We supply electrical gear to boat builders, vehicle converters and solar installers. They need a hand-turned rotary isolator switch for the positive battery cable.

1. Single pole, 48 V DC nominal, 60 V at most. It carries 275 A continuously and 1,250 A for 10 s. It is normally opened without load.
2. A quarter turn clockwise switches on. Turning takes no more than 2 N·m, with a clear rest at on and at off. The ends of travel survive 5 N·m.
3. At rest with the circuit open, there is at least 5 mm of air gap in total.
4. A person working on the circuit can prevent casual switching on without tools, and only while the contacts are open.
5. Nothing live can be touched from the front in any state.
6. Two M10 stud terminals take DIN 46235 lugs for cable up to 120 mm². The palm reaches 16 mm past its hole centre and is up to 5 mm thick. Each terminal bears 12.5 N·m from its nut and a 200 N sideways cable pull. Full-size cables enter from two opposite sides, cables up to 70 mm² from the other two.
7. It mounts by four M5 screws on a 55 mm square, on a wall or behind a panel up to 10 mm thick with a 52.4 mm hole.
8. At most 80 x 80 mm, 85 mm high and 280 g.
9. It works in damp, salty engine spaces up to 60 °C. Its sparks must not ignite fuel vapour outside it.
10. The contacts can be cleaned and greased with hand tools.
11. We expect 100,000 a year. It is a middle-priced product: cost matters, but not ahead of reliability.

The maker has plastics moulding, presses, lathes, machining centres and an assembly hall. Its suppliers cover castings, forgings, cold-formed parts, springs, rubber, labels, plating and standard hardware.

# The design

## What the current and the hand ask for

At 275 A, a few tenths of a milliohm already make tens of watts, so the contacts need clean copper and steady force. The same force must be lifted by fingers within 2 N·m. Fuel vapour calls for a closed contact chamber, and the cables need an open bay. The two are therefore separate rooms.

## Two lugs inside an 80 mm square

The terminals could stand beside the contact chamber. That chamber comes out 47 mm across. With 16 mm of palm and half an 18 mm terminal seat on each side, the switch would be 47 + 32 + 18 = 97 mm long before any outer wall. That breaks the 80 mm limit.

I put the studs under the chamber, pointing back towards the wall. Two palms need 2 x 16 mm plus a 2 mm barrier, so the studs stand 35 mm apart. The housing becomes 69.5 mm square and the switch 74 mm high. Four equal windows, 46 mm wide, open the bay on all sides. One pattern of plate closes the unused ones.

## Opening the circuit twice

A swinging arm with one opening contact still needs a second joint at its pivot, which also carries 275 A. It has two joints but only one gap. A loose copper bridge across both stud heads also has two joints, and opens both.

The bridge could turn at a constant height. It would then scrape against the edges of the heads and need a separate detent for every rest. Instead I let it ride on a face cam between the studs, which lifts it 3 mm, forms the rests at off and at removal, and drops it onto the contacts.

At off the bridge lies crosswise, with 17.5 − 5.75 − 6.35 = 5.4 mm sideways to each head and 1.5 mm of height.

## Copper sizes

The bridge is drawn bar, 12.7 x 6.35 mm and 41 mm long. Its 80 mm² carries 275 A at 3.4 A/mm². At 1,250 A the density is 15.6 A/mm², which warms the bar by about 12 K in 10 s if no heat escapes. The contact spots will run hotter.

The studs are tinned ETP copper. Their narrowest current section is a 10.2 mm neck of 82 mm². Each lug sits on an 18 mm copper hexagon, so the nut's clamping force never passes through plastic. I estimate 0.15 mΩ for the whole path: 275² x 0.00015 = 11 W, which leaves mainly through the cables.

## One spring for contact, rests and snap

The spring is 1.5 mm stainless wire, 9 mm outside, with 6.5 active coils. Its rate is 70,000 x 1.5⁴ / (8 x 7.5³ x 6.5) = 16 N/mm. From a free length of 22.3 mm it gives 60 N at on, 84 N at off and 108 N on top of the cam.

A glass-filled PBT carrier is moulded round the bridge. Its two teeth run on the cam at 8.4 mm radius, so copper never rubs on plastic there. At on the teeth hang 0.8 mm above the notch floor, and the copper takes all of the force, 30 N per contact.

The steepest climb from off is 46°. Before friction that needs at most 108 N x 8.4 mm x tan 46° = 0.94 N·m. With greased friction I estimate 1.4 N·m. Towards on, ramps of 42 to 52° let the spring drive the turn until the bridge lands, about 4.5° before the stop. The hand finishes it.

## A knob that leaves with the worker

A padlock eye would have to pass the panel hole beside the knob. With a 44 mm knob in a 52.4 mm hole only 4.2 mm remains, too little for a 6 mm shackle. It would also need a lock to be at hand.

I make the knob itself removable. Two bayonet lugs sit under a lip in the housing and drive slots in the rotor. Gaps in the lip line up with them at 30° past off, over a steeper cam flank and in a third notch. The lugs are 5 and 3 mm wide, so the knob enters one way only.

With the knob out, the rotor's round tower ends flush with the housing's turret and gives fingers no hold. No live part can be reached through the housing's front.

## Stops and nut torque

The rotor's pocket walls meet two wedges in the housing at on and at the removal position. At 5 N·m each takes about 139 N at 18 mm radius, on 6.2 x 1.6 mm, or 14 MPa. Each knob lug takes about 263 N on roughly 10 mm², or 26 MPa.

Each stud's hexagon stands 5.5 mm deep in the terminal base. At 12.5 N·m the pressure near its corners is about 42 MPa. Two keys in the housing carry that torque away from the base, at about 30 MPa on their straight flanks.

## Closing the chamber

A 21 x 2 mm nitrile O-ring round the rotor's neck is squeezed to 1.7 mm, or 15%. A flat nitrile gasket under the chamber wall goes from 2 to 1.55 mm, or 22%. Screw bosses meet the base and set that squeeze. Moulding the base round the studs avoids two more loose seals.

## Making 100,000 a year

- **Housing, cover, side plates, knob, rotor and base** are injection moulded in flame-retardant PA6-GF30. Bores and windows of the housing open to the rear. The notches for the cover's hooks need slides, and the 0.25 mm seats for the side plates have to spring off the core. Blades through the knob's top form the upper faces of its lugs, and the label hides the holes.
- **Carrier** is moulded round the finished bridge in PBT-GF30, which takes up little water and slides on nylon as an unlike plastic.
- **Studs** are cold headed and thread rolled, then the contact face and neck are turned. Turning them from 18 mm hexagon bar would make more than half of the copper into chips.
- **Bridge** is sawn from bar, tumbled and tinned.
- **Gasket, dial ring and knob label** are die cut.
- **Bought parts** are the O-ring, four 2.9 x 13 mm thread-forming screws, M10 nuts and lock washers. The spring is coiled.

## Building it from behind

The dial ring goes on first. The knob enters at the removal angle, turns to off, where the lip holds it, and gets its label. The rotor, with its greased O-ring, then seats at one angle only. Spring, bridge with carrier, gasket and base follow from behind, then four screws. Washers, nuts, side plates and the snap-on cover finish it.

## Check against the brief

1. **Current:** density is 3.4 A/mm² at 275 A. Temperature rise at 275 A and 1,250 A is to be tested.
2. **Turning:** 90° clockwise, with a rest at off: met. A clear rest at on is missed, as the last 4.5° are left to the hand. Torque is an estimated 1.4 N·m greased, to be tested. Dry it may reach 2.2 N·m, which would miss, so the grease's life must be found by test and the instructions must say when to renew it. The 5 N·m at the ends is to be tested.
3. **Air gap:** met. The worst rest is the removal position, with 3.1 mm sideways at each head, so over 6 mm in total.
4. **Casual switching:** met by taking the knob away. It is no security lock.
5. **Touch from the front:** met behind a panel, also with the knob out. Missed on a wall, where the lug's bare barrel stands out beside the housing and can be touched from the front until a hood covers it.
6. **Terminals:** the palm clears the barrier by about 0.5 mm. Lug, washer and nut take 15.6 mm of a 19.5 mm stud. Nut torque and cable pull are to be tested. A full-size cable, about 20 mm across, fits the 46 x 23 mm windows in line with the studs. From the side, the barrel of a 70 mm² lug, about 16 mm across, would overlap a corner post by some 4.5 mm. It cannot bend, so the lug must be turned inwards about 10° on its stud, and that is to be tried.
7. **Mounting:** met. Four 5.5 mm holes on a 55 mm square take the M5 screws. A collar of 52.25 mm at its root would leave only 0.15 mm in the panel hole, too little for a moulded part, and its 0.4 mm fillet would foul the hole's edge. So the collar is 51.25 mm at its root, which leaves 1.15 mm, and the fillet ends at 51.25 + 2 x 0.4 = 52.05 mm. The chamber wall under the deck stays 2.3 mm thick, to press on the gasket. A 10 mm panel leaves the dial about 5 mm below its face.
8. **Size and mass:** met as modelled, at 69.5 x 69.5 x 74 mm and about 252 g. Magnets, detent and hoods have 280 − 252 = 28 g left. The limit leaves only (80 − 69.5) / 2 = 5.25 mm outside each window, less than a lug's barrel needs, so with a hood on, the switch misses the 80 mm along that cable. This stays open: the buyer must be asked whether the hood counts towards the 80 mm.
9. **Environment:** missed when a load is broken, as the arc may burn on. Heat, salt and vapour ignition are to be tested.
10. **Service:** met. With cover and cables off, four screws release the base.
11. **Cost:** not costed. Parts, moulds and assembly have to be priced for 100,000 a year before release.

Some weaknesses stay:

- The break follows the hand and there is no arc chute, so opening under load wears the contacts. At 60 V the arc may burn on and start a fire, so magnets beside the stud heads must blow it out, whichever way the current flows, as the battery also charges through the switch. Their size has to be found by breaking 275 A at 60 V both ways.
- A knob eased to the first touch of the contacts, and left short of its stop, keeps part of the force on the cam. That can overheat the contacts at 275 A, so a sprung detent between rotor and housing must pull the knob home over the last 4.5°. Its force has to be worked out, with turning still within 2 N·m. Both are to be tested.
- The knob can be left between the rests. With small gaps the greased switch falls back to on. Further round, the cam's flat top lets it stand, so that top must become a crest that sends the knob to one side or the other. Its slopes have to be worked out.
- A window used by a cable stays open round it, so the bay is not sealed and a finger can reach a live lug from that side. A slit rubber plate in the side plate's groove would not be enough: the window's outer face is only 34.75 − 17.5 = 17.25 mm from the stud, so the lug's bare barrel stands outside it. A rubber hood must cover window and barrel. Its shape has to be worked out on real lugs of all sizes, in line and from the side, and it costs one more mould.

The model that follows has no magnets, detent, hood or crest between off and on, and cannot be released without them.

design.py (build123d, millimetres) builds the pieces and their assembly, and ends with product, the parts list, where each made piece names the folder of its shop programs. Its other words: bodies: what moves as one, the first standing still; joins: how the copies of a body hold; joints: a tree, each at 0 in the pose drawn; after: joints that move first; holds_by: the pair that keeps a setting, or hand, or load; stops: copies that meet at the end of a range; followers: pushed along until they touch; springs: their two ends; order: each copy with the way it comes from, and how far; show: about six seconds of the product at work; stands: false if it is held, hung or bolted down; mounted: what a wall, door or bench holds; comes_out: pulls right out; yearly: how many are made in a year; spec: the ratings, loads, sizes and flows of such a product; turn: leaves its place by turning; tools: tool points with their payload; fills: oil, gas, sand, potting or vacuum in a vessel, not drawn.

FILE: design.py
"""Rotary battery isolator, single pole, 275 A, standing at OFF."""
from math import radians, tan

from build123d import *


WALL, DRAFT, PLAY, FILM = 2.3, 0.5, 0.15, 0.25
BREAK, LEAD_IN, ROOT_R = 0.3, 0.6, 0.6
ON, OFF, REMOVE = -90, 0, 30  # knob angles
UP = (Align.CENTER, Align.CENTER, Align.MIN)
DOWN = (Align.CENTER, Align.CENTER, Align.MAX)

# Housing and cover; names in _Z are heights over the mounting face
WIDTH, CORNER_R, COVER_T, DECK_Z, EDGE = 69.5, 5.5, 1.5, 42, 1
SIDE_DRAFT, SCALLOP, SCALLOP_R = 1, 4.8, 150
COLLAR_R, COLLAR_Z, COLLAR_ROOT = 25.5, 46.6, 0.4  # passes a 2-1/16 inch (52.4) panel hole
BEAD_R, BEAD_W, BEAD_Z = 21, 1.6, 47.4
HOLE_PITCH, RECESS_D = 55, 9.7
HOLE_D, POST_D, RECESS_Z, POCKET_Z = 5.5, 13, 26.5, 22  # ISO 273 holes for ISO 4762 M5 screws
POCKET_AF, SPIGOT_H = 8.5, 2  # pockets for ISO 4032 M5 nuts, which also take the cover's spigots
HOOK_H, HOOK_W, HOOK_T, BARB, BARB_LEAD = 11, 4.5, 1.2, 0.6, 2  # the cover snaps to the posts and pulls off at about 25 N
PRY_W, PRY_DEPTH = 10, 0.7  # slot for lifting the cover
LIP_R, LIP_Z = 8.8, 57.7  # bayonet lip, on a turret that shrouds the rotor
GLAND_R, GLAND_Z, GLAND_W, GLAND_LEAD, CORD = 12.2, 49.6, 2.6, 1.5, 2  # O-ring, drawn free, squeezed 15%
CHAMBER_R = 23.7
SCREW_R, SCREW_ANGLE, BOSS_D, PILOT_D, PILOT_Z, CLEAR_D = 30.7, 28, 6.2, 2.3, 40.4, 3.3
KEY_W, KEY_R, KEY_Z, RIB_T = 2.4, 28, 24.6, 1.6

# Cable windows and side plates
WINDOW_W, WINDOW_H, WINDOW_SIDE, WINDOW_TOP, WINDOW_R = 46, 23.1, 18.5, 31.5, 3
PANEL_T, TONGUE, TONGUE_T = 1.2, 1.2, 1.8
FINGER_L, SEAM_W = 8.5, 0.5  # the seam widens beside the sprung foot of each tongue
FINGER_T, SLIT_W, NUB, NUB_AT = 1, 1, 0.25, 1.5  # a plate pulls out at 2 to 5 N

# Terminal base and gasket
BASE_Z, BASE_T, BASE_R, EAR_R, EAR_T, STUD_WALL = 31.5, 3, 31.5, 3.8, 4.8, 4
RIM_T, RIM_H, RIB_H, RIB_R = 1.3, 2.3, 4.5, 26.8
BARRIER_L, BARRIER_T, BARRIER_H = 30, 2, 23
GASKET_T, GASKET_FITTED, GASKET_W = 2, 1.55, 3  # 50 Shore A, drawn free, squeezed 22%

# Face cam between the studs; its outlines are rows of knob angle, depth and corner radius
CAM_R, CAM_W, LIFT, OFF_LIFT = 8.4, 4.2, 3, 1.5  # lift of the bridge on the cam's top and at OFF
ON_NOTCH = [(-110, -0.3, 0), (-99, 3.8, 1), (-85, 3.8, 1), (-77, 2.3, 4), (-61, 0.1, 2), (-50, -0.3, 0)]  # the teeth hang free in it
OFF_NOTCHES = [(-26, -0.3, 0), (-14, 0.1, 2), (0.5, 2.1, 1.2), (16, -0.3, 1.2), (31, 1.4, 1.2), (44, -0.3, 0)]  # with REMOVE
TOOTH = [(-20, -4.1, 0), (0, 1.7, 1.5), (20, -4.1, 0)]  # as it stands on the cam's top

# Studs M10 x 1.5 (ISO 261), spaced for DIN 46235 cable lugs up to 120 mm2
STUD_D, STUD_L, STUD_TIP, STUD_PITCH, THREAD_PITCH = 10, 19.5, 0.9, 35, 1.5
HEX_AF, HEX_H, HEX_OUT = 18, 6, 0.5  # seats the lug and holds 12.5 N m in the base
GROOVE_D, GROOVE_W, HEAD_D, HEAD_H, HEAD_EDGE, PROUD = 10.2, 1.6, 11.5, 3.2, 0.2, 2

# Bridge, carrier, spring and rotor
BRIDGE_L, BRIDGE_W, BRIDGE_T, BRIDGE_R = 41, 12.7, 6.35, 0.8  # drawn bar 1/2 x 1/4 inch
CARRIER_R, CARRIER_L, CARRIER_FLOOR, CARRIER_TOP = 10.6, 13, 1.2, 1.5
SPRING_D, SPRING_WIRE, SPRING_COILS, SPRING_FREE, SPRING_FITTED = 9, 1.5, 6.5, 22.3, 17.1  # fitted at OFF; 30 N on each contact at ON
ROTOR_Z, ROTOR_R, ROTOR_H, ROTOR_T = 42.1, 23.2, 8, 2
NECK_R, TOWER_R, SPRING_BORE = 10.5, 6.4, 9.7

# Knob
KNOB_Z, KNOB_H, KNOB_R, SHOULDER_R, BEVEL, SOFT_R = 49, 25, 22, 20.9, 3, 1
GRIP = [  # one flank: x, half width at the shoulder, stretch of its section where it runs aslant
    (-24, 6.3, 1), (-20, 6.4, 1), (-16, 6.7, 1), (-12, 7.7, 1.1), (-8, 10.1, 1.2), (-4, 12.4, 1.15), (0, 13.3, 1.05),
    (4, 13.4, 1.05), (8, 12.9, 1.05), (12, 11.6, 1.1), (16, 9.6, 1.2), (20, 6.8, 1.3), (24, 3.2, 1.4)]
HOLLOW = [(0, 0), (0.5, 5), (1.7, 9.3), (3.8, 12.5), (7, 15), (11, 16.3), (18, 17.2)]  # out and down from the shoulder
LABEL_R, LABEL_INSET, LABEL_DEPTH, ENGRAVING = 16.7, 1.5, 0.3, 0.4
POINTER_AT, POINTER_R, MARK_W, MARK_L = (-12.7, 1.5), 2.2, 2, 1.5
STEM_R, LUG_R, LUG_H, CORE_DROP = 8.4, 10.4, 6, 1.5
LUGS = [(-10, 5), (170, 3)]  # angle and width: unequal, so that they enter lip and rotor one way only
LUG_PLAY, LUG_GAP = 0.4, 0.5  # under the lip, and beside each lug in the lip's gap

# Bought parts
SCREW_D, SCREW_L, SCREW_HEAD_D, SCREW_HEAD_H = 2.9, 13, 5.5, 2.4  # thread-forming
NUT_AF, NUT_H = 16, 8.4  # ISO 4032 M10
WASHER_D, WASHER_B, WASHER_T = 18.1, 3.5, 2.2  # DIN 127 B

LEAN = tan(radians(DRAFT))
CONTACT_Z = BASE_Z + PROUD
STUD_TOP = HEX_H + GROOVE_W + HEAD_H
SEAT_Z = CONTACT_Z - STUD_TOP
BRIDGE_Z = CONTACT_Z + OFF_LIFT
SPRING_Z = BRIDGE_Z + BRIDGE_T
ROOF_Z = COLLAR_Z - WALL
HUB_Z = GLAND_Z - GLAND_W
STOP_H = ROOF_Z - ROTOR_Z - 2 * PLAY
HOOK_X = (HOLE_PITCH - POST_D) / 2 - LEAN * HOOK_H
LUG_TOP = LIP_Z - LUG_PLAY - KNOB_Z
CHANNEL_W = BRIDGE_W + 4 * PLAY + 2 * ROTOR_T  # over the walls of the rotor's pocket
DIAL_R, DIAL_BORE_R = COLLAR_R, BEAD_R + 2 * PLAY
CORNERS = [Rot(Z=a) * Pos(HOLE_PITCH / 2, HOLE_PITCH / 2) * Rot(Z=45) for a in range(0, 360, 90)]
HOOKS = [Rot(Z=a) * Pos(HOOK_X, side * HOLE_PITCH / 2, COVER_T) for a in (0, 180) for side in (-1, 1)]
BARB_FACE = [(0, HOOK_H), (BARB, HOOK_H + BARB), (BARB, HOOK_H + BARB + BREAK), (-BREAK, HOOK_H + BARB + BREAK + BARB_LEAD)]
SIDES = [Rot(Z=a) * Pos(0, -WIDTH / 2, COVER_T) * Rot(X=90 - SIDE_DRAFT) for a in range(0, 360, 90)]
SCREWS = [Rot(Z=SCREW_ANGLE + a) * Pos(SCREW_R, 0) for a in range(0, 360, 90)]
STUDS = [Pos(0, side * STUD_PITCH / 2) for side in (-1, 1)]


def level(z):
    return Plane.XY.offset(z)


def window_plate(gap):
    """What fills a cable window and its groove, less a gap; the outer face is z = 0."""
    with BuildPart() as plate:
        for grow, front, back in ((-gap, 0, PANEL_T + gap), (TONGUE - gap, PANEL_T + gap, PANEL_T + TONGUE_T)):
            with BuildSketch(level(-front)) as outline:
                half = [(WINDOW_W / 2, -TONGUE), (WINDOW_W / 2 - 2 * LEAN * WINDOW_SIDE, WINDOW_SIDE), (WINDOW_TOP / 2, WINDOW_H)]
                Polygon(*half, *[(-x, y) for x, y in reversed(half)], align=None)
                fillet(outline.vertices().sort_by(Axis.Y)[2:], WINDOW_R)
                if grow:
                    offset(amount=grow)
                if front:  # nubs that click into the groove's floor, with a long lead-in above
                    tip = WINDOW_W / 2 + TONGUE + NUB
                    nub = [(tip - EDGE, NUB_AT - EDGE), (tip, NUB_AT), (tip, NUB_AT + BREAK), (tip - EDGE, NUB_AT + BREAK + BARB_LEAD)]
                    Polygon(*nub, *[(-x, y) for x, y in reversed(nub)], align=None)
                split(bisect_by=Plane.XZ, keep=Keep.BOTTOM)
            extrude(amount=front - back)
        split(bisect_by=Plane(Pos(Z=gap - PANEL_T - TONGUE_T) * Rot(X=SIDE_DRAFT + DRAFT)))  # wedge, for the groove's draft
    return plate.part


def hook(width):
    """A hook of the cover, or wider the notch that it snaps into; the post's flank is x = 0"""
    top = BARB_FACE[-1][1]
    with BuildPart() as arm:
        with BuildSketch(Plane.XZ):
            Polygon((-HOOK_T - PLAY, 0), (-PLAY, 0), *BARB_FACE, (-HOOK_T, top), align=None)
        extrude(amount=width, both=True)
        with BuildSketch(Plane.YZ):
            Trapezoid(width, top, 90 - DRAFT, align=(Align.CENTER, Align.MIN))
        extrude(amount=width, both=True, mode=Mode.INTERSECT)
    return arm.part


def cam_form(rows, width):
    """A notch or tooth of the face cam. Its flanks are radial lines, so that they bear across the whole track"""
    middle = (rows[0][0] + rows[-1][0]) / 2
    points = [(CAM_R * tan(radians(angle - middle)), -depth) for angle, depth, _ in rows]
    with BuildSketch() as outline:
        with BuildLine():
            FilletPolyline(*points, radius=[radius for _, _, radius in rows[1:-1]])
            Polyline(points[-1], (0, points[0][1] + BREAK), points[0])
        make_face()
    track = Pos(Z=-CAM_R) * tube(CAM_R + width / 2, CAM_R - width / 2, 2 * CAM_R)
    with BuildPart() as form:
        for spread in (0.5, 1.5):
            with BuildSketch(Plane.YZ.rotated((0, 0, middle - ON)).offset(spread * CAM_R)):
                add(outline.sketch)
                scale(by=(spread, 1, 1), about=(0, 0, 0))
        loft(ruled=True)
        add(track, mode=Mode.INTERSECT)
    return form.part


def lugs(radius, gap):
    """The knob's two lugs out to a radius, with a gap on each side"""
    with BuildSketch() as outline:
        for angle, width in LUGS:
            Rectangle(2 * radius, width + 2 * gap, rotation=angle, align=(Align.MIN, Align.CENTER))
        Circle(radius, mode=Mode.INTERSECT)
        Circle(STEM_R - PLAY, mode=Mode.SUBTRACT)
    return outline.sketch


def housing_block(inset):
    """The scalloped box, or with an inset the room inside it."""
    with BuildPart() as block:
        with BuildSketch(level(COVER_T)):
            RectangleRounded(WIDTH - 2 * inset, WIDTH - 2 * inset, CORNER_R - inset)
        extrude(amount=DECK_Z - COVER_T - inset, taper=SIDE_DRAFT)
        if not inset:
            chamfer(block.edges().group_by(Axis.Z)[-1], EDGE)
        rim = WIDTH / 2 - tan(radians(SIDE_DRAFT)) * (DECK_Z - COVER_T)
        with PolarLocations(0, 4), Locations(Pos(rim - SCALLOP / 2, 0, DECK_Z - SCALLOP / 2) * Rot(Y=-45) * Pos(SCALLOP_R, 0)):
            Cylinder(SCALLOP_R + inset, 4 * SCALLOP, mode=Mode.SUBTRACT)
    return block.part


def make_housing():
    outside, inside, window, notch = housing_block(0), housing_block(WALL), window_plate(0), hook(POST_D / 2)
    seal_z, bore_r = BASE_Z + GASKET_FITTED, NECK_R + PLAY
    with BuildPart() as room:
        add(inside)
        with BuildSketch(level(COVER_T)):  # corner posts
            with Locations(*CORNERS), Locations((POST_D / 2, 0)):
                SlotCenterToCenter(POST_D, POST_D)
        extrude(amount=DECK_Z, taper=-DRAFT, mode=Mode.SUBTRACT)
        with BuildSketch(level(BASE_Z)):  # screw bosses, ribbed to the chamber wall
            with Locations(*SCREWS):
                Circle(BOSS_D / 2)
                Rectangle(BOSS_D, RIB_T, align=(Align.MAX, Align.CENTER))
        extrude(amount=DECK_Z - BASE_Z, taper=-DRAFT, mode=Mode.SUBTRACT)
        with BuildSketch(level(KEY_Z)):  # keys that lead the base in and take the nuts' torque from it
            with PolarLocations(WIDTH / 2, 2):
                SlotOverall(WIDTH - 2 * KEY_R, KEY_W)
        extrude(amount=DECK_Z - KEY_Z, taper=-DRAFT, mode=Mode.SUBTRACT)
        with Locations((0, 0, BASE_Z)):  # the bosses limit the gasket's squeeze
            Cylinder(CHAMBER_R + GASKET_W + 2 * PLAY, GASKET_FITTED, align=UP)
    with BuildPart() as housing:
        add(outside)
        add(room.part, mode=Mode.SUBTRACT)
        Cylinder(CHAMBER_R + WALL / 2, DECK_Z, align=UP, mode=Mode.SUBTRACT)
        with BuildSketch(Plane.XZ) as section:  # lip, rotor bore, O-ring gland with its lead-in, chamber wall, collar, bead and turret
            Polygon((LIP_R, LIP_Z), (bore_r - LEAN * (LIP_Z - GLAND_Z), LIP_Z), (bore_r, GLAND_Z), (GLAND_R, GLAND_Z),
                    (GLAND_R, ROOF_Z + GLAND_LEAD), (GLAND_R + GLAND_LEAD / 3, ROOF_Z),
                    (CHAMBER_R - PLAY, ROOF_Z), (CHAMBER_R, seal_z), (CHAMBER_R + WALL, seal_z),
                    (CHAMBER_R + WALL + PLAY, DECK_Z - EDGE), (COLLAR_R + PLAY, DECK_Z - EDGE),
                    (COLLAR_R, COLLAR_Z), (BEAD_R, COLLAR_Z), (BEAD_R - PLAY, BEAD_Z), (BEAD_R - BEAD_W + PLAY, BEAD_Z),
                    (BEAD_R - BEAD_W, COLLAR_Z), (GLAND_R + WALL, COLLAR_Z), (GLAND_R + WALL - PLAY, GLAND_Z + EDGE),
                    (bore_r + WALL, GLAND_Z + WALL), (NECK_R + WALL, LIP_Z), (NECK_R + EDGE, LIP_Z + WALL),
                    (LIP_R + LEAD_IN, LIP_Z + WALL), (LIP_R, LIP_Z + WALL - LEAD_IN), align=None)
            fillet(section.vertices().sort_by_distance((CHAMBER_R, ROOF_Z))[0], ROOT_R)
            fillet(section.vertices().sort_by_distance((GLAND_R + WALL, COLLAR_Z))[0], ROOT_R)
        revolve()
        deck = housing.faces().filter_by(Plane.XY).filter_by_position(Axis.Z, DECK_Z - PLAY, DECK_Z + PLAY)[0]
        fillet(deck.edges().sort_by(SortBy.LENGTH)[-1], COLLAR_ROOT)
        with BuildSketch(level(ROOF_Z)):  # two wedges that stop the rotor's pocket walls at ON and REMOVE
            Rectangle(2 * CHAMBER_R, CHANNEL_W, rotation=(ON + REMOVE) / 2 + 90)
            Circle(CHAMBER_R + EDGE, mode=Mode.INTERSECT)
            for angle in (ON, REMOVE):
                Rectangle(WIDTH, CHANNEL_W, rotation=angle, mode=Mode.SUBTRACT)
        extrude(amount=-STOP_H)
        with BuildSketch(level(LIP_Z)):  # gaps that free the knob's lugs at REMOVE
            add(lugs(LUG_R + PLAY, LUG_GAP), rotation=REMOVE)
        extrude(amount=WALL, mode=Mode.SUBTRACT)
        with BuildSketch(level(DECK_Z)), Locations(*CORNERS):
            Circle(RECESS_D / 2)
        extrude(amount=RECESS_Z - DECK_Z, taper=DRAFT, mode=Mode.SUBTRACT)
        with BuildSketch(level(COVER_T)), Locations(*CORNERS):
            RegularPolygon(POCKET_AF / 2, 6, major_radius=False)
        extrude(amount=POCKET_Z - COVER_T, taper=DRAFT, mode=Mode.SUBTRACT)
        with Locations(*HOOKS):
            add(notch, mode=Mode.SUBTRACT)
        with Locations(*CORNERS):
            Cylinder(HOLE_D / 2, DECK_Z, align=UP, mode=Mode.SUBTRACT)
        with Locations(*SCREWS):
            Cylinder(PILOT_D / 2, PILOT_Z, align=UP, mode=Mode.SUBTRACT)
        with Locations(*SIDES):
            add(window, mode=Mode.SUBTRACT)
    return housing.part


def make_side_plate():
    blank, finger_x = window_plate(PLAY), WINDOW_W / 2 + TONGUE - 2 * PLAY - FINGER_T
    with BuildPart() as plate:
        add(blank)
        with BuildSketch(level(PLAY - PANEL_T)), GridLocations(2 * finger_x - SLIT_W, 0, 2, 1):  # slits that free the sprung feet
            Rectangle(SLIT_W, 2 * FINGER_L)
        extrude(amount=-PANEL_T - TONGUE_T, mode=Mode.SUBTRACT)
        with BuildSketch(), GridLocations(WINDOW_W, 0, 2, 1):  # wider seam
            Rectangle(2 * SEAM_W, 2 * FINGER_L)
        extrude(amount=-PANEL_T - PLAY, mode=Mode.SUBTRACT)
    return plate.part


def make_back_cover():
    arm = hook(HOOK_W)
    with BuildPart() as cover:
        with BuildSketch():
            RectangleRounded(WIDTH, WIDTH, CORNER_R)
        extrude(amount=COVER_T)
        chamfer(cover.edges().filter_by(Plane.XY), BREAK)
        with BuildSketch(level(COVER_T)), Locations(*CORNERS):  # spigots
            Circle(POCKET_AF / 2 - PLAY)
        extrude(amount=SPIGOT_H)
        chamfer(cover.edges().group_by(Axis.Z)[-1], BREAK)
        with Locations(*HOOKS):
            add(arm)
            with Locations((-PLAY, 0)):  # window for the steel under the barb, which the post covers
                Box(RIB_T, HOOK_W, COVER_T, align=(Align.MIN, Align.CENTER, Align.MAX), mode=Mode.SUBTRACT)
        with Locations((0, WIDTH / 2, COVER_T)):
            Box(PRY_W, 2 * WALL, PRY_DEPTH, align=DOWN, mode=Mode.SUBTRACT)
        with Locations(*CORNERS):
            Hole(HOLE_D / 2)
    return cover.part


def knob_block(inset, drop):
    """The knob's outer form, or with an inset the room inside it."""
    shoulder = KNOB_H - BEVEL - drop
    with BuildPart() as hollow:  # finger hollow and bevel of one flank
        for x, half, stretch in GRIP:
            with BuildSketch(Plane.YZ.offset(x)):
                with BuildLine():
                    flank = Spline(*[(-half - (out - inset) * stretch, shoulder - down) for out, down in HOLLOW])
                    crest = (-half + (BEVEL + 1 + inset) * stretch, shoulder + BEVEL + 1)
                    Polyline(flank @ 0, crest, ((flank @ 1).X, crest[1]), flank @ 1)
                make_face()
        loft()
    with BuildPart() as block:
        with BuildSketch(Plane.XZ):
            rise = KNOB_H - inset - shoulder
            Polygon((0, 0), (KNOB_R - inset, 0), (SHOULDER_R - inset, shoulder),
                    (SHOULDER_R - inset - rise, KNOB_H - inset), (0, KNOB_H - inset), align=None)
        revolve()
        for angle in (0, 180):
            add(hollow.part, rotation=(0, 0, angle), mode=Mode.SUBTRACT)
    return block.part


def label_outline(grow):
    """The top of the grip, less its rim."""
    flank = [(x, (BEVEL + LABEL_INSET - grow) * stretch - half) for x, half, stretch in GRIP[1:-1]]
    with BuildSketch() as outline:
        with BuildLine():
            near, far = Spline(*flank), Spline(*[(-x, -y) for x, y in flank])
            Line(near @ 1, far @ 0)
            Line(far @ 1, near @ 0)
        make_face()
        Circle(LABEL_R + grow, mode=Mode.INTERSECT)
    return outline.sketch


def lug_windows():
    """Room for the steel that forms the lugs' tops; the label covers it"""
    with BuildPart() as windows:
        with BuildSketch(level(LUG_TOP)):
            add(lugs(LUG_R + PLAY, PLAY))
        extrude(amount=KNOB_H - LABEL_DEPTH - LUG_TOP, taper=-DRAFT)
    return windows.part


def make_knob():
    outside, inside, recess = knob_block(0, 0), knob_block(WALL, CORE_DROP), label_outline(2 * PLAY)
    windows, foot = lug_windows(), HUB_Z - KNOB_Z
    with BuildPart() as knob:
        add(outside)
        skirt = knob.faces().filter_by(GeomType.CONE).sort_by(SortBy.AREA)[-1]
        fillet(skirt.edges().filter_by(GeomType.BSPLINE), SOFT_R)
        add(inside, mode=Mode.SUBTRACT)
        with BuildSketch(Plane.XZ) as stem:  # round stem, which steadies the knob on the rotor's tower
            top, lean = KNOB_H - WALL / 2, LEAN * (KNOB_H - foot)
            Polygon((TOWER_R + PLAY, foot), (STEM_R, foot), (STEM_R + 2 * lean, top), (TOWER_R + PLAY - lean, top), align=None)
            chamfer(stem.vertices().group_by(Axis.Y)[0], BREAK)
        revolve()
        with BuildSketch(level(LUG_TOP)):  # bayonet lugs, which also drive the rotor
            add(lugs(LUG_R, 0))
        extrude(amount=-LUG_H, taper=DRAFT)
        add(windows, mode=Mode.SUBTRACT)
        with BuildSketch(level(KNOB_H)):
            add(recess)
        extrude(amount=-LABEL_DEPTH, mode=Mode.SUBTRACT)
        with BuildSketch(level(KNOB_H - LABEL_DEPTH)), Locations(POINTER_AT):  # engraved pointer
            RegularPolygon(POINTER_R, 3, rotation=180)
        extrude(amount=-ENGRAVING, mode=Mode.SUBTRACT)
    return knob.part


def make_knob_label():
    outline = label_outline(0)
    with BuildPart() as label:
        with BuildSketch():
            add(outline)
            with Locations(POINTER_AT):
                RegularPolygon(POINTER_R, 3, rotation=180, mode=Mode.SUBTRACT)
        extrude(amount=FILM)
    return label.part


def make_dial_ring():
    with BuildPart() as ring:
        with BuildSketch():
            Circle(DIAL_R)
            Circle(DIAL_BORE_R, mode=Mode.SUBTRACT)
            with Locations(*[Rot(Z=angle) * Pos(-DIAL_R, 0) for angle in (ON, OFF, REMOVE)]):  # position ticks
                Polygon((0, -MARK_W / 2), (MARK_L, 0), (0, MARK_W / 2), align=None, mode=Mode.SUBTRACT)
        extrude(amount=FILM)
    return ring.part


def make_rotor():
    """Carries the bridge round; z = 0 is the top of its disc"""
    hub, neck, seat = HUB_Z - ROTOR_Z, LIP_Z - ROTOR_Z, SPRING_Z + SPRING_FITTED - ROTOR_Z
    lean = LEAN * (neck + WALL - hub)
    with BuildPart() as rotor:
        with BuildSketch(Plane.XZ) as section:  # drum, hub, the neck that is O-ring seat and thrust face, and the spring's tower
            Polygon((0, -ROTOR_H), (ROTOR_R, -ROTOR_H), (ROTOR_R - PLAY, 0), (GLAND_R, 0), (GLAND_R - PLAY, STOP_H + EDGE),
                    (GLAND_R - PLAY, hub), (NECK_R, hub), (NECK_R, hub + GLAND_W), (NECK_R - lean, neck),
                    (LIP_R, neck), (STEM_R + PLAY, hub), (TOWER_R, hub), (TOWER_R - lean, neck + WALL),
                    (0, neck + WALL), align=None)
            chamfer(section.vertices().sort_by_distance((TOWER_R, neck + WALL))[0], LEAD_IN)
            fillet(section.vertices().sort_by_distance((NECK_R, neck))[0], BREAK)
        revolve()
        with BuildSketch():  # the pocket's walls stand up as stops
            Circle(ROTOR_R - 2 * PLAY)
            Rectangle(WIDTH, CHANNEL_W, mode=Mode.INTERSECT)
        extrude(amount=STOP_H)
        with BuildSketch(level(-ROTOR_H)):  # bridge pocket, open on top beside the hub
            Rectangle(BRIDGE_L + 6 * PLAY, CHANNEL_W - 2 * ROTOR_T)
        extrude(amount=ROTOR_H + STOP_H, taper=DRAFT, mode=Mode.SUBTRACT)
        with BuildSketch(level(-ROTOR_H)):  # guide for the carrier
            Circle(CARRIER_R + 2 * PLAY)
        extrude(amount=ROTOR_H + hub - ROTOR_T, taper=DRAFT, mode=Mode.SUBTRACT)
        chamfer(rotor.faces().sort_by(Axis.Z)[0].inner_wires()[0].edges(), BREAK)
        with BuildSketch(level(-ROTOR_H)):  # two cored segments
            Circle(ROTOR_R - ROTOR_T)
            Circle(CARRIER_R + 2 * PLAY + ROTOR_T, mode=Mode.SUBTRACT)
            Rectangle(WIDTH, CHANNEL_W, mode=Mode.SUBTRACT)
        extrude(amount=ROTOR_H - ROTOR_T, taper=DRAFT, mode=Mode.SUBTRACT)
        with BuildSketch():
            Circle(SPRING_BORE / 2)
        extrude(amount=seat, taper=DRAFT, mode=Mode.SUBTRACT)
        with BuildSketch(level(neck)):  # slots for the knob's lugs, sunk under the housing's lip
            add(lugs(GLAND_R, PLAY))
        extrude(amount=-LUG_H - 2 * LUG_PLAY, taper=DRAFT, mode=Mode.SUBTRACT)
    return rotor.part


def make_bridge():
    """Moving contact; z = 0 is its contact face"""
    with BuildPart() as bridge:
        with BuildSketch(Plane.YZ):
            RectangleRounded(BRIDGE_W, BRIDGE_T, BRIDGE_R, align=(Align.CENTER, Align.MIN))
        extrude(amount=BRIDGE_L / 2, both=True)
    return bridge.part


def carrier_moulding():
    """The carrier without the bridge's room: its two teeth ride on the cam, so that the copper never does"""
    tooth = cam_form(TOOTH, CAM_W)
    with BuildPart() as carrier:
        with BuildSketch(level(BRIDGE_T / 2)) as outline:
            Circle(CARRIER_R)
            Rectangle(CARRIER_L, WIDTH, mode=Mode.INTERSECT)
        extrude(amount=BRIDGE_T / 2 + CARRIER_TOP, taper=DRAFT)
        extrude(outline.sketch, amount=-BRIDGE_T / 2 - CARRIER_FLOOR, taper=DRAFT)
        with Locations((0, 0, BRIDGE_T)):  # seat in which the spring stands on the copper
            Cylinder(SPRING_D / 2 + PLAY, CARRIER_TOP, align=UP, mode=Mode.SUBTRACT)
        with Locations((0, 0, -PROUD - LIFT)), PolarLocations(0, 2):
            add(tooth)
    return carrier.part


def make_bridge_carrier():
    moulding, bridge = carrier_moulding(), make_bridge()
    with BuildPart() as carrier:
        add(moulding)
        add(bridge, mode=Mode.SUBTRACT)
    return carrier.part


def make_stud():
    """Terminal whose head is the fixed contact; z = 0 is the cable lug's seat"""
    with BuildPart() as stud:
        Cylinder(STUD_D / 2, STUD_L, align=DOWN)
        chamfer(stud.edges().sort_by(Axis.Z)[0], STUD_TIP)
        with BuildSketch():
            RegularPolygon(HEX_AF / 2, 6, major_radius=False)
        extrude(amount=HEX_H)
        Cylinder(GROOVE_D / 2, STUD_TOP, align=UP)
        with Locations((0, 0, STUD_TOP)):
            Cylinder(HEAD_D / 2, HEAD_H, align=DOWN)
        chamfer(stud.edges().sort_by(Axis.Z)[-1], HEAD_EDGE)
    return stud.part


def base_moulding():
    """The terminal base without the studs' room; z = 0 is its gasket face"""
    notches = [cam_form(rows, CAM_W + 4 * PLAY) for rows in (ON_NOTCH, OFF_NOTCHES)]
    with BuildPart() as base:
        with BuildSketch():  # rim that centres gasket and base, open at the studs' heads
            Circle(CHAMBER_R - PLAY)
            Circle(CHAMBER_R - PLAY - RIM_T, mode=Mode.SUBTRACT)
        extrude(amount=RIM_H)
        chamfer(base.faces().sort_by(Axis.Z)[-1].outer_wire().edges(), BREAK)
        Box(HEAD_D, WIDTH, RIM_H, align=UP, mode=Mode.SUBTRACT)
        with BuildSketch() as disc:
            Circle(BASE_R)
            with Locations(*SCREWS):
                Circle(EAR_R)
            fillet([corner for corner in disc.vertices() if abs(corner.Y) > EAR_R], EAR_R)
            with PolarLocations(WIDTH / 2, 2):
                SlotOverall(WIDTH - 2 * (KEY_R - PLAY), KEY_W + 2 * PLAY, mode=Mode.SUBTRACT)
        extrude(amount=-BASE_T)
        with BuildSketch(Plane.XZ), Locations((RIB_R, -BASE_T)):  # ring rib that ties the screw pads together
            Trapezoid(RIB_T, RIB_H, 90 - DRAFT, rotation=180, align=(Align.CENTER, Align.MIN))
        revolve()
        with BuildSketch(level(-BASE_T)):  # cross ribs under the cam
            Rectangle(2 * RIB_R, RIB_T)
            Rectangle(RIB_T, STUD_PITCH)
        extrude(amount=-RIB_H, taper=DRAFT)
        with BuildSketch(level(-BASE_T)), Locations(*STUDS):
            RegularPolygon(HEX_AF / 2 + STUD_WALL, 6, major_radius=False)
        extrude(amount=SEAT_Z + HEX_OUT - BASE_Z + BASE_T, taper=2 * DRAFT)
        with BuildSketch(level(-BASE_T)), Locations(*SCREWS):  # pads under the screw heads
            Circle(EAR_R)
        extrude(amount=BASE_T - EAR_T)
        with Locations(*SCREWS):
            Hole(CLEAR_D / 2)
        with BuildSketch(level(-BASE_T)):  # barrier between the cable lugs
            SlotOverall(BARRIER_L, BARRIER_T)
        extrude(amount=-BARRIER_H, taper=DRAFT)
        with BuildSketch(level(-BASE_T)), PolarLocations(CAM_R, 2):  # floors of the ON notches
            RectangleRounded(CAM_W + 2 * WALL, CAM_W + 2 * BASE_T, WALL)
        extrude(amount=-WALL)
        with PolarLocations(0, 2):
            add(notches, mode=Mode.SUBTRACT)
    return base.part


def make_terminal_base():
    moulding, stud = base_moulding(), make_stud()
    with BuildPart() as base:
        add(moulding)
        with Locations((0, 0, SEAT_Z - BASE_Z)), Locations(*STUDS):
            add(stud, mode=Mode.SUBTRACT)
    return base.part


def tube(outer_r, inner_r, height):
    with BuildPart() as ring:
        Cylinder(outer_r, height, align=UP)
        Hole(inner_r)
    return ring.part


def make_gasket():
    return tube(CHAMBER_R + GASKET_W, CHAMBER_R, GASKET_T)


def make_contact_spring():
    return tube(SPRING_D / 2, SPRING_D / 2 - SPRING_WIRE, SPRING_FITTED)


def make_o_ring():
    with BuildPart() as ring:
        Torus(NECK_R + CORD / 2, CORD / 2)
    return ring.part


def make_base_screw():
    with BuildPart() as screw:
        Cylinder(SCREW_HEAD_D / 2, SCREW_HEAD_H, align=UP)
        fillet(screw.edges().sort_by(Axis.Z)[-1], 1)
        Cylinder(SCREW_D / 2, SCREW_L - 0.8 * SCREW_D, align=DOWN)
        with Locations((0, 0, -SCREW_L)):
            Cone(0.3, SCREW_D / 2, 0.8 * SCREW_D, align=UP)
        with Locations((0, 0, SCREW_HEAD_H)), PolarLocations(0, 2, angular_range=180):  # cross recess
            Box(SCREW_D, 0.7, 1.3, align=DOWN, mode=Mode.SUBTRACT)
    return screw.part


def make_lock_washer():
    with BuildPart() as washer:
        Cylinder(WASHER_D / 2, WASHER_T, align=UP)
        Hole(WASHER_D / 2 - WASHER_B)
        with Locations(Pos(WASHER_D / 2, 0, WASHER_T / 2) * Rot(X=30)):  # the slanting split
            Box(WASHER_D / 2, 0.5, 4 * WASHER_T, mode=Mode.SUBTRACT)
    return washer.part


def make_nut():
    with BuildPart() as nut:
        Cylinder(NUT_AF / 2 + 1.3, NUT_H, align=UP)
        chamfer(nut.edges().filter_by(GeomType.CIRCLE), 1.2)
        with BuildSketch():
            RegularPolygon(NUT_AF / 2, 6, major_radius=False)
        extrude(amount=NUT_H, mode=Mode.INTERSECT)
        Hole(STUD_D / 2)
    return nut.part


if __name__ == "__main__":
    plate, stud, screw, washer, nut = make_side_plate(), make_stud(), make_base_screw(), make_lock_washer(), make_nut()
    assembly = Compound(children=[
        Location((0, 0, 0)) * make_housing(),  # Housing-1
        Location((0, 0, 0)) * make_back_cover(),  # Back cover-1
        *[place * plate for place in SIDES],  # Side plate
        Location((0, 0, COLLAR_Z)) * make_dial_ring(),  # Dial ring-1
        Location((0, 0, KNOB_Z)) * make_knob(),  # Knob-1
        Location((0, 0, KNOB_Z + KNOB_H - LABEL_DEPTH)) * make_knob_label(),  # Knob label-1
        Location((0, 0, ROTOR_Z)) * make_rotor(),  # Rotor-1
        Location((0, 0, HUB_Z + CORD / 2)) * make_o_ring(),  # O-ring-1
        Location((0, 0, SPRING_Z)) * make_contact_spring(),  # Contact spring-1
        Location((0, 0, BRIDGE_Z)) * make_bridge(),  # Contact bridge-1
        Location((0, 0, BRIDGE_Z)) * make_bridge_carrier(),  # Bridge carrier-1
        Location((0, 0, BASE_Z)) * make_gasket(),  # Gasket-1
        Location((0, 0, BASE_Z)) * make_terminal_base(),  # Terminal base-1
        *[Location((0, 0, BASE_Z - EAR_T)) * place * Rot(X=180) * screw for place in SCREWS],  # Base screw
        *[Location((0, 0, SEAT_Z)) * place * stud for place in STUDS],  # Terminal stud
        *[Location((0, 0, SEAT_Z - WASHER_T)) * place * washer for place in STUDS],  # Lock washer
        *[Location((0, 0, SEAT_Z - WASHER_T - NUT_H)) * place * nut for place in STUDS],  # Nut
    ])

NYLON = "PA6-GF30 V0"
POLYESTER = "PBT-GF30 V0"
ABOVE, BEHIND = {"from": [0, 0, 1], "travel": 30}, {"from": [0, 0, -1], "travel": 65}
product = {
    "name": "Rotary battery isolator 275 A",
    "yearly": 100000,
    "pieces": {
        "Housing": {"folder": "housing", "material": NYLON, "finish": "black plastic"},
        "Back cover": {"folder": "back_cover", "material": NYLON, "finish": "black plastic"},
        "Side plate": {"folder": "side_plate", "material": NYLON, "finish": "black plastic"},
        "Dial ring": {"folder": "dial_ring", "material": "polyester film", "finish": "white plastic"},
        "Knob": {"folder": "knob", "material": NYLON, "finish": "#d8101c plastic"},
        "Knob label": {"folder": "knob_label", "material": "polyester film", "finish": "white plastic"},
        "Rotor": {"folder": "rotor", "material": NYLON, "finish": "black plastic"},
        "Contact spring": {"folder": "contact_spring", "material": "stainless steel 304", "finish": "stainless steel"},
        "Contact bridge": {"folder": "contact_bridge", "material": "copper ETP", "finish": "tin"},
        "Bridge carrier": {"folder": "bridge_carrier", "material": POLYESTER, "finish": "grey plastic"},
        "Gasket": {"folder": "gasket", "material": "rubber NBR", "finish": "black rubber"},
        "Terminal base": {"folder": "terminal_base", "material": NYLON, "finish": "#deddcb plastic"},
        "Terminal stud": {"folder": "terminal_stud", "material": "copper ETP", "finish": "tin", "threads": [
            {"male": True, "d": STUD_D, "pitch": THREAD_PITCH, "from": [0, 0, -STUD_L], "to": [0, 0, -THREAD_PITCH]}]},
        "O-ring": {"bought": f"ORING {2 * NECK_R:g}x{CORD}", "material": "rubber NBR"},
        "Base screw": {"bought": f"TAPPING {SCREW_D}x{SCREW_L}", "material": "stainless steel 316", "finish": "stainless steel"},
        "Lock washer": {"bought": "spring lock washer M10, DIN 127 B, 10.2 x 18.1 x 2.2", "material": "stainless steel 316",
                        "finish": "stainless steel", "grams": 2.6},
        "Nut": {"bought": "ISO4032 M10", "material": "copper", "finish": "tin"},
    },
    "bodies": {"frame": ["Housing-1"], "rotor": ["Rotor-1", "Contact spring-1"], "bridge": ["Contact bridge-1", "Bridge carrier-1"],
               "knob": ["Knob-1", "Knob label-1"]},
    "joins": [["Terminal base-1", "Terminal stud-1", "overmould"], ["Terminal base-1", "Terminal stud-2", "overmould"],
              ["Bridge carrier-1", "Contact bridge-1", "overmould"], ["Back cover-1", "Housing-1", "snap"],
              *[[f"Side plate-{n}", "Housing-1", "snap"] for n in (1, 2, 3, 4)],
              ["Dial ring-1", "Housing-1", "glue"], ["Knob label-1", "Knob-1", "glue"]],
    "joints": [
        {"name": "switch", "type": "hinge", "on": "frame", "moves": "rotor", "at": [0, 0, GLAND_Z], "axis": [0, 0, 1],
         "range": [ON, REMOVE], "holds_by": ["Bridge carrier-1", "Terminal base-1"]},
        {"name": "lift", "type": "slide", "on": "rotor", "moves": "bridge", "at": [0, 0, SPRING_Z], "axis": [0, 0, 1],
         "range": [-OFF_LIFT, LIFT - OFF_LIFT]},
        {"name": "pull", "type": "slide", "on": "rotor", "moves": "knob", "at": [0, 0, KNOB_Z], "axis": [0, 0, 1],
         "range": [0, KNOB_H], "after": {"switch": REMOVE}, "comes_out": True, "holds_by": "hand"}],
    "stops": [{"joint": "switch", "at": angle, "between": ["Rotor-1", "Housing-1"]} for angle in (ON, REMOVE)]
    + [{"joint": "pull", "at": 0, "between": ["Knob-1", "Rotor-1"]}],
    "followers": [{"joint": "lift", "between": ["Bridge carrier-1", "Terminal base-1"], "toward": -1}],
    "fills": [{"in": "Terminal base-1", "of": "contact grease", "litres": 0.0005}],  # on contacts, cam, pocket, thrust face and O-ring
    "springs": [{"copy": "Contact spring-1", "from": ["bridge", [0, 0, SPRING_Z]], "to": ["rotor", [0, 0, SPRING_Z + SPRING_FITTED]]}],
    "order": [
        # base and carrier are not pushed on but moulded round their copper
        {"group": "moving contact", "steps": [{"put": ["Contact bridge-1"]}, {"put": ["Bridge carrier-1"], "from": [1, 0, 0], "travel": BRIDGE_L}]},
        {"group": "terminals", "steps": [{"put": ["Terminal stud-1", "Terminal stud-2"]}, {"put": ["Terminal base-1"], **ABOVE}]},
        {"group": "sealed rotor", "steps": [{"put": ["Rotor-1"]}, {"put": ["O-ring-1"], **ABOVE}]},
        {"put": ["Housing-1"]},
        {"put": ["Dial ring-1"], **ABOVE},
        {"put": ["Knob-1"], "turn": {"at": [0, 0, KNOB_Z], "axis": [0, 0, 1], "angle": REMOVE}, **ABOVE},
        {"put": ["Knob label-1"], **ABOVE},
        {"put": ["@sealed rotor"], **BEHIND},  # greased; it seats only with its slots on the knob's lugs
        {"put": ["Contact spring-1"], **BEHIND},
        {"put": ["@moving contact"], **BEHIND},  # greased
        {"put": ["Gasket-1"], **BEHIND},
        {"put": ["@terminals"], **BEHIND},
        {"put": [f"Base screw-{n}" for n in (1, 2, 3, 4)], **BEHIND},
        {"put": ["Lock washer-1", "Lock washer-2"], **BEHIND},
        {"put": ["Nut-1", "Nut-2"], **BEHIND},
        {"put": [f"Side plate-{n}" for n in (1, 2, 3, 4)], **BEHIND},
        {"put": ["Back cover-1"], **BEHIND}],
    "show": [{"move": {"switch": ON}, "seconds": 1.3}, {"move": {"switch": OFF}, "seconds": 1.3},
             {"move": {"switch": REMOVE}, "seconds": 0.7}, {"move": {"pull": KNOB_H}, "seconds": 1},
             {"move": {"pull": 0}, "seconds": 1}, {"move": {"switch": OFF}, "seconds": 0.7}],
    "stands": False, "mounted": ["Housing-1"],  # by four M5 screws, which are packed loose and left out
    "spec": {"volts": 60, "amps": 275, "hz": 0, "ka": 1.25,  # ka is the 10 s cranking current, not a breaking capacity
             "watts_lost": 11, "grams": 252, "size": [WIDTH, WIDTH, KNOB_Z + KNOB_H],
             "mates": [["Terminal stud-1", "stud M10"], ["Terminal stud-2", "stud M10"], ["Housing-1", f"holes {HOLE_PITCH}"]],
             "swap": {"pull": [0, 0, 1], "grip": "Housing-1", "release": "four mounting screws, the cover and two nuts", "live": False, "tools": True},
             "work": [{"drive": "switch", "by": "hand", "out": "lift", "travel": LIFT}],
             "loads": [{"joint": "switch", "newton_metres": 5},  # each stud also takes 12.5 N m from its nut
                       {"on": "Terminal stud-1", "newtons": 200, "way": [0, -1, 0], "at": [0, -STUD_PITCH / 2, SEAT_Z - WASHER_T]}]},
}
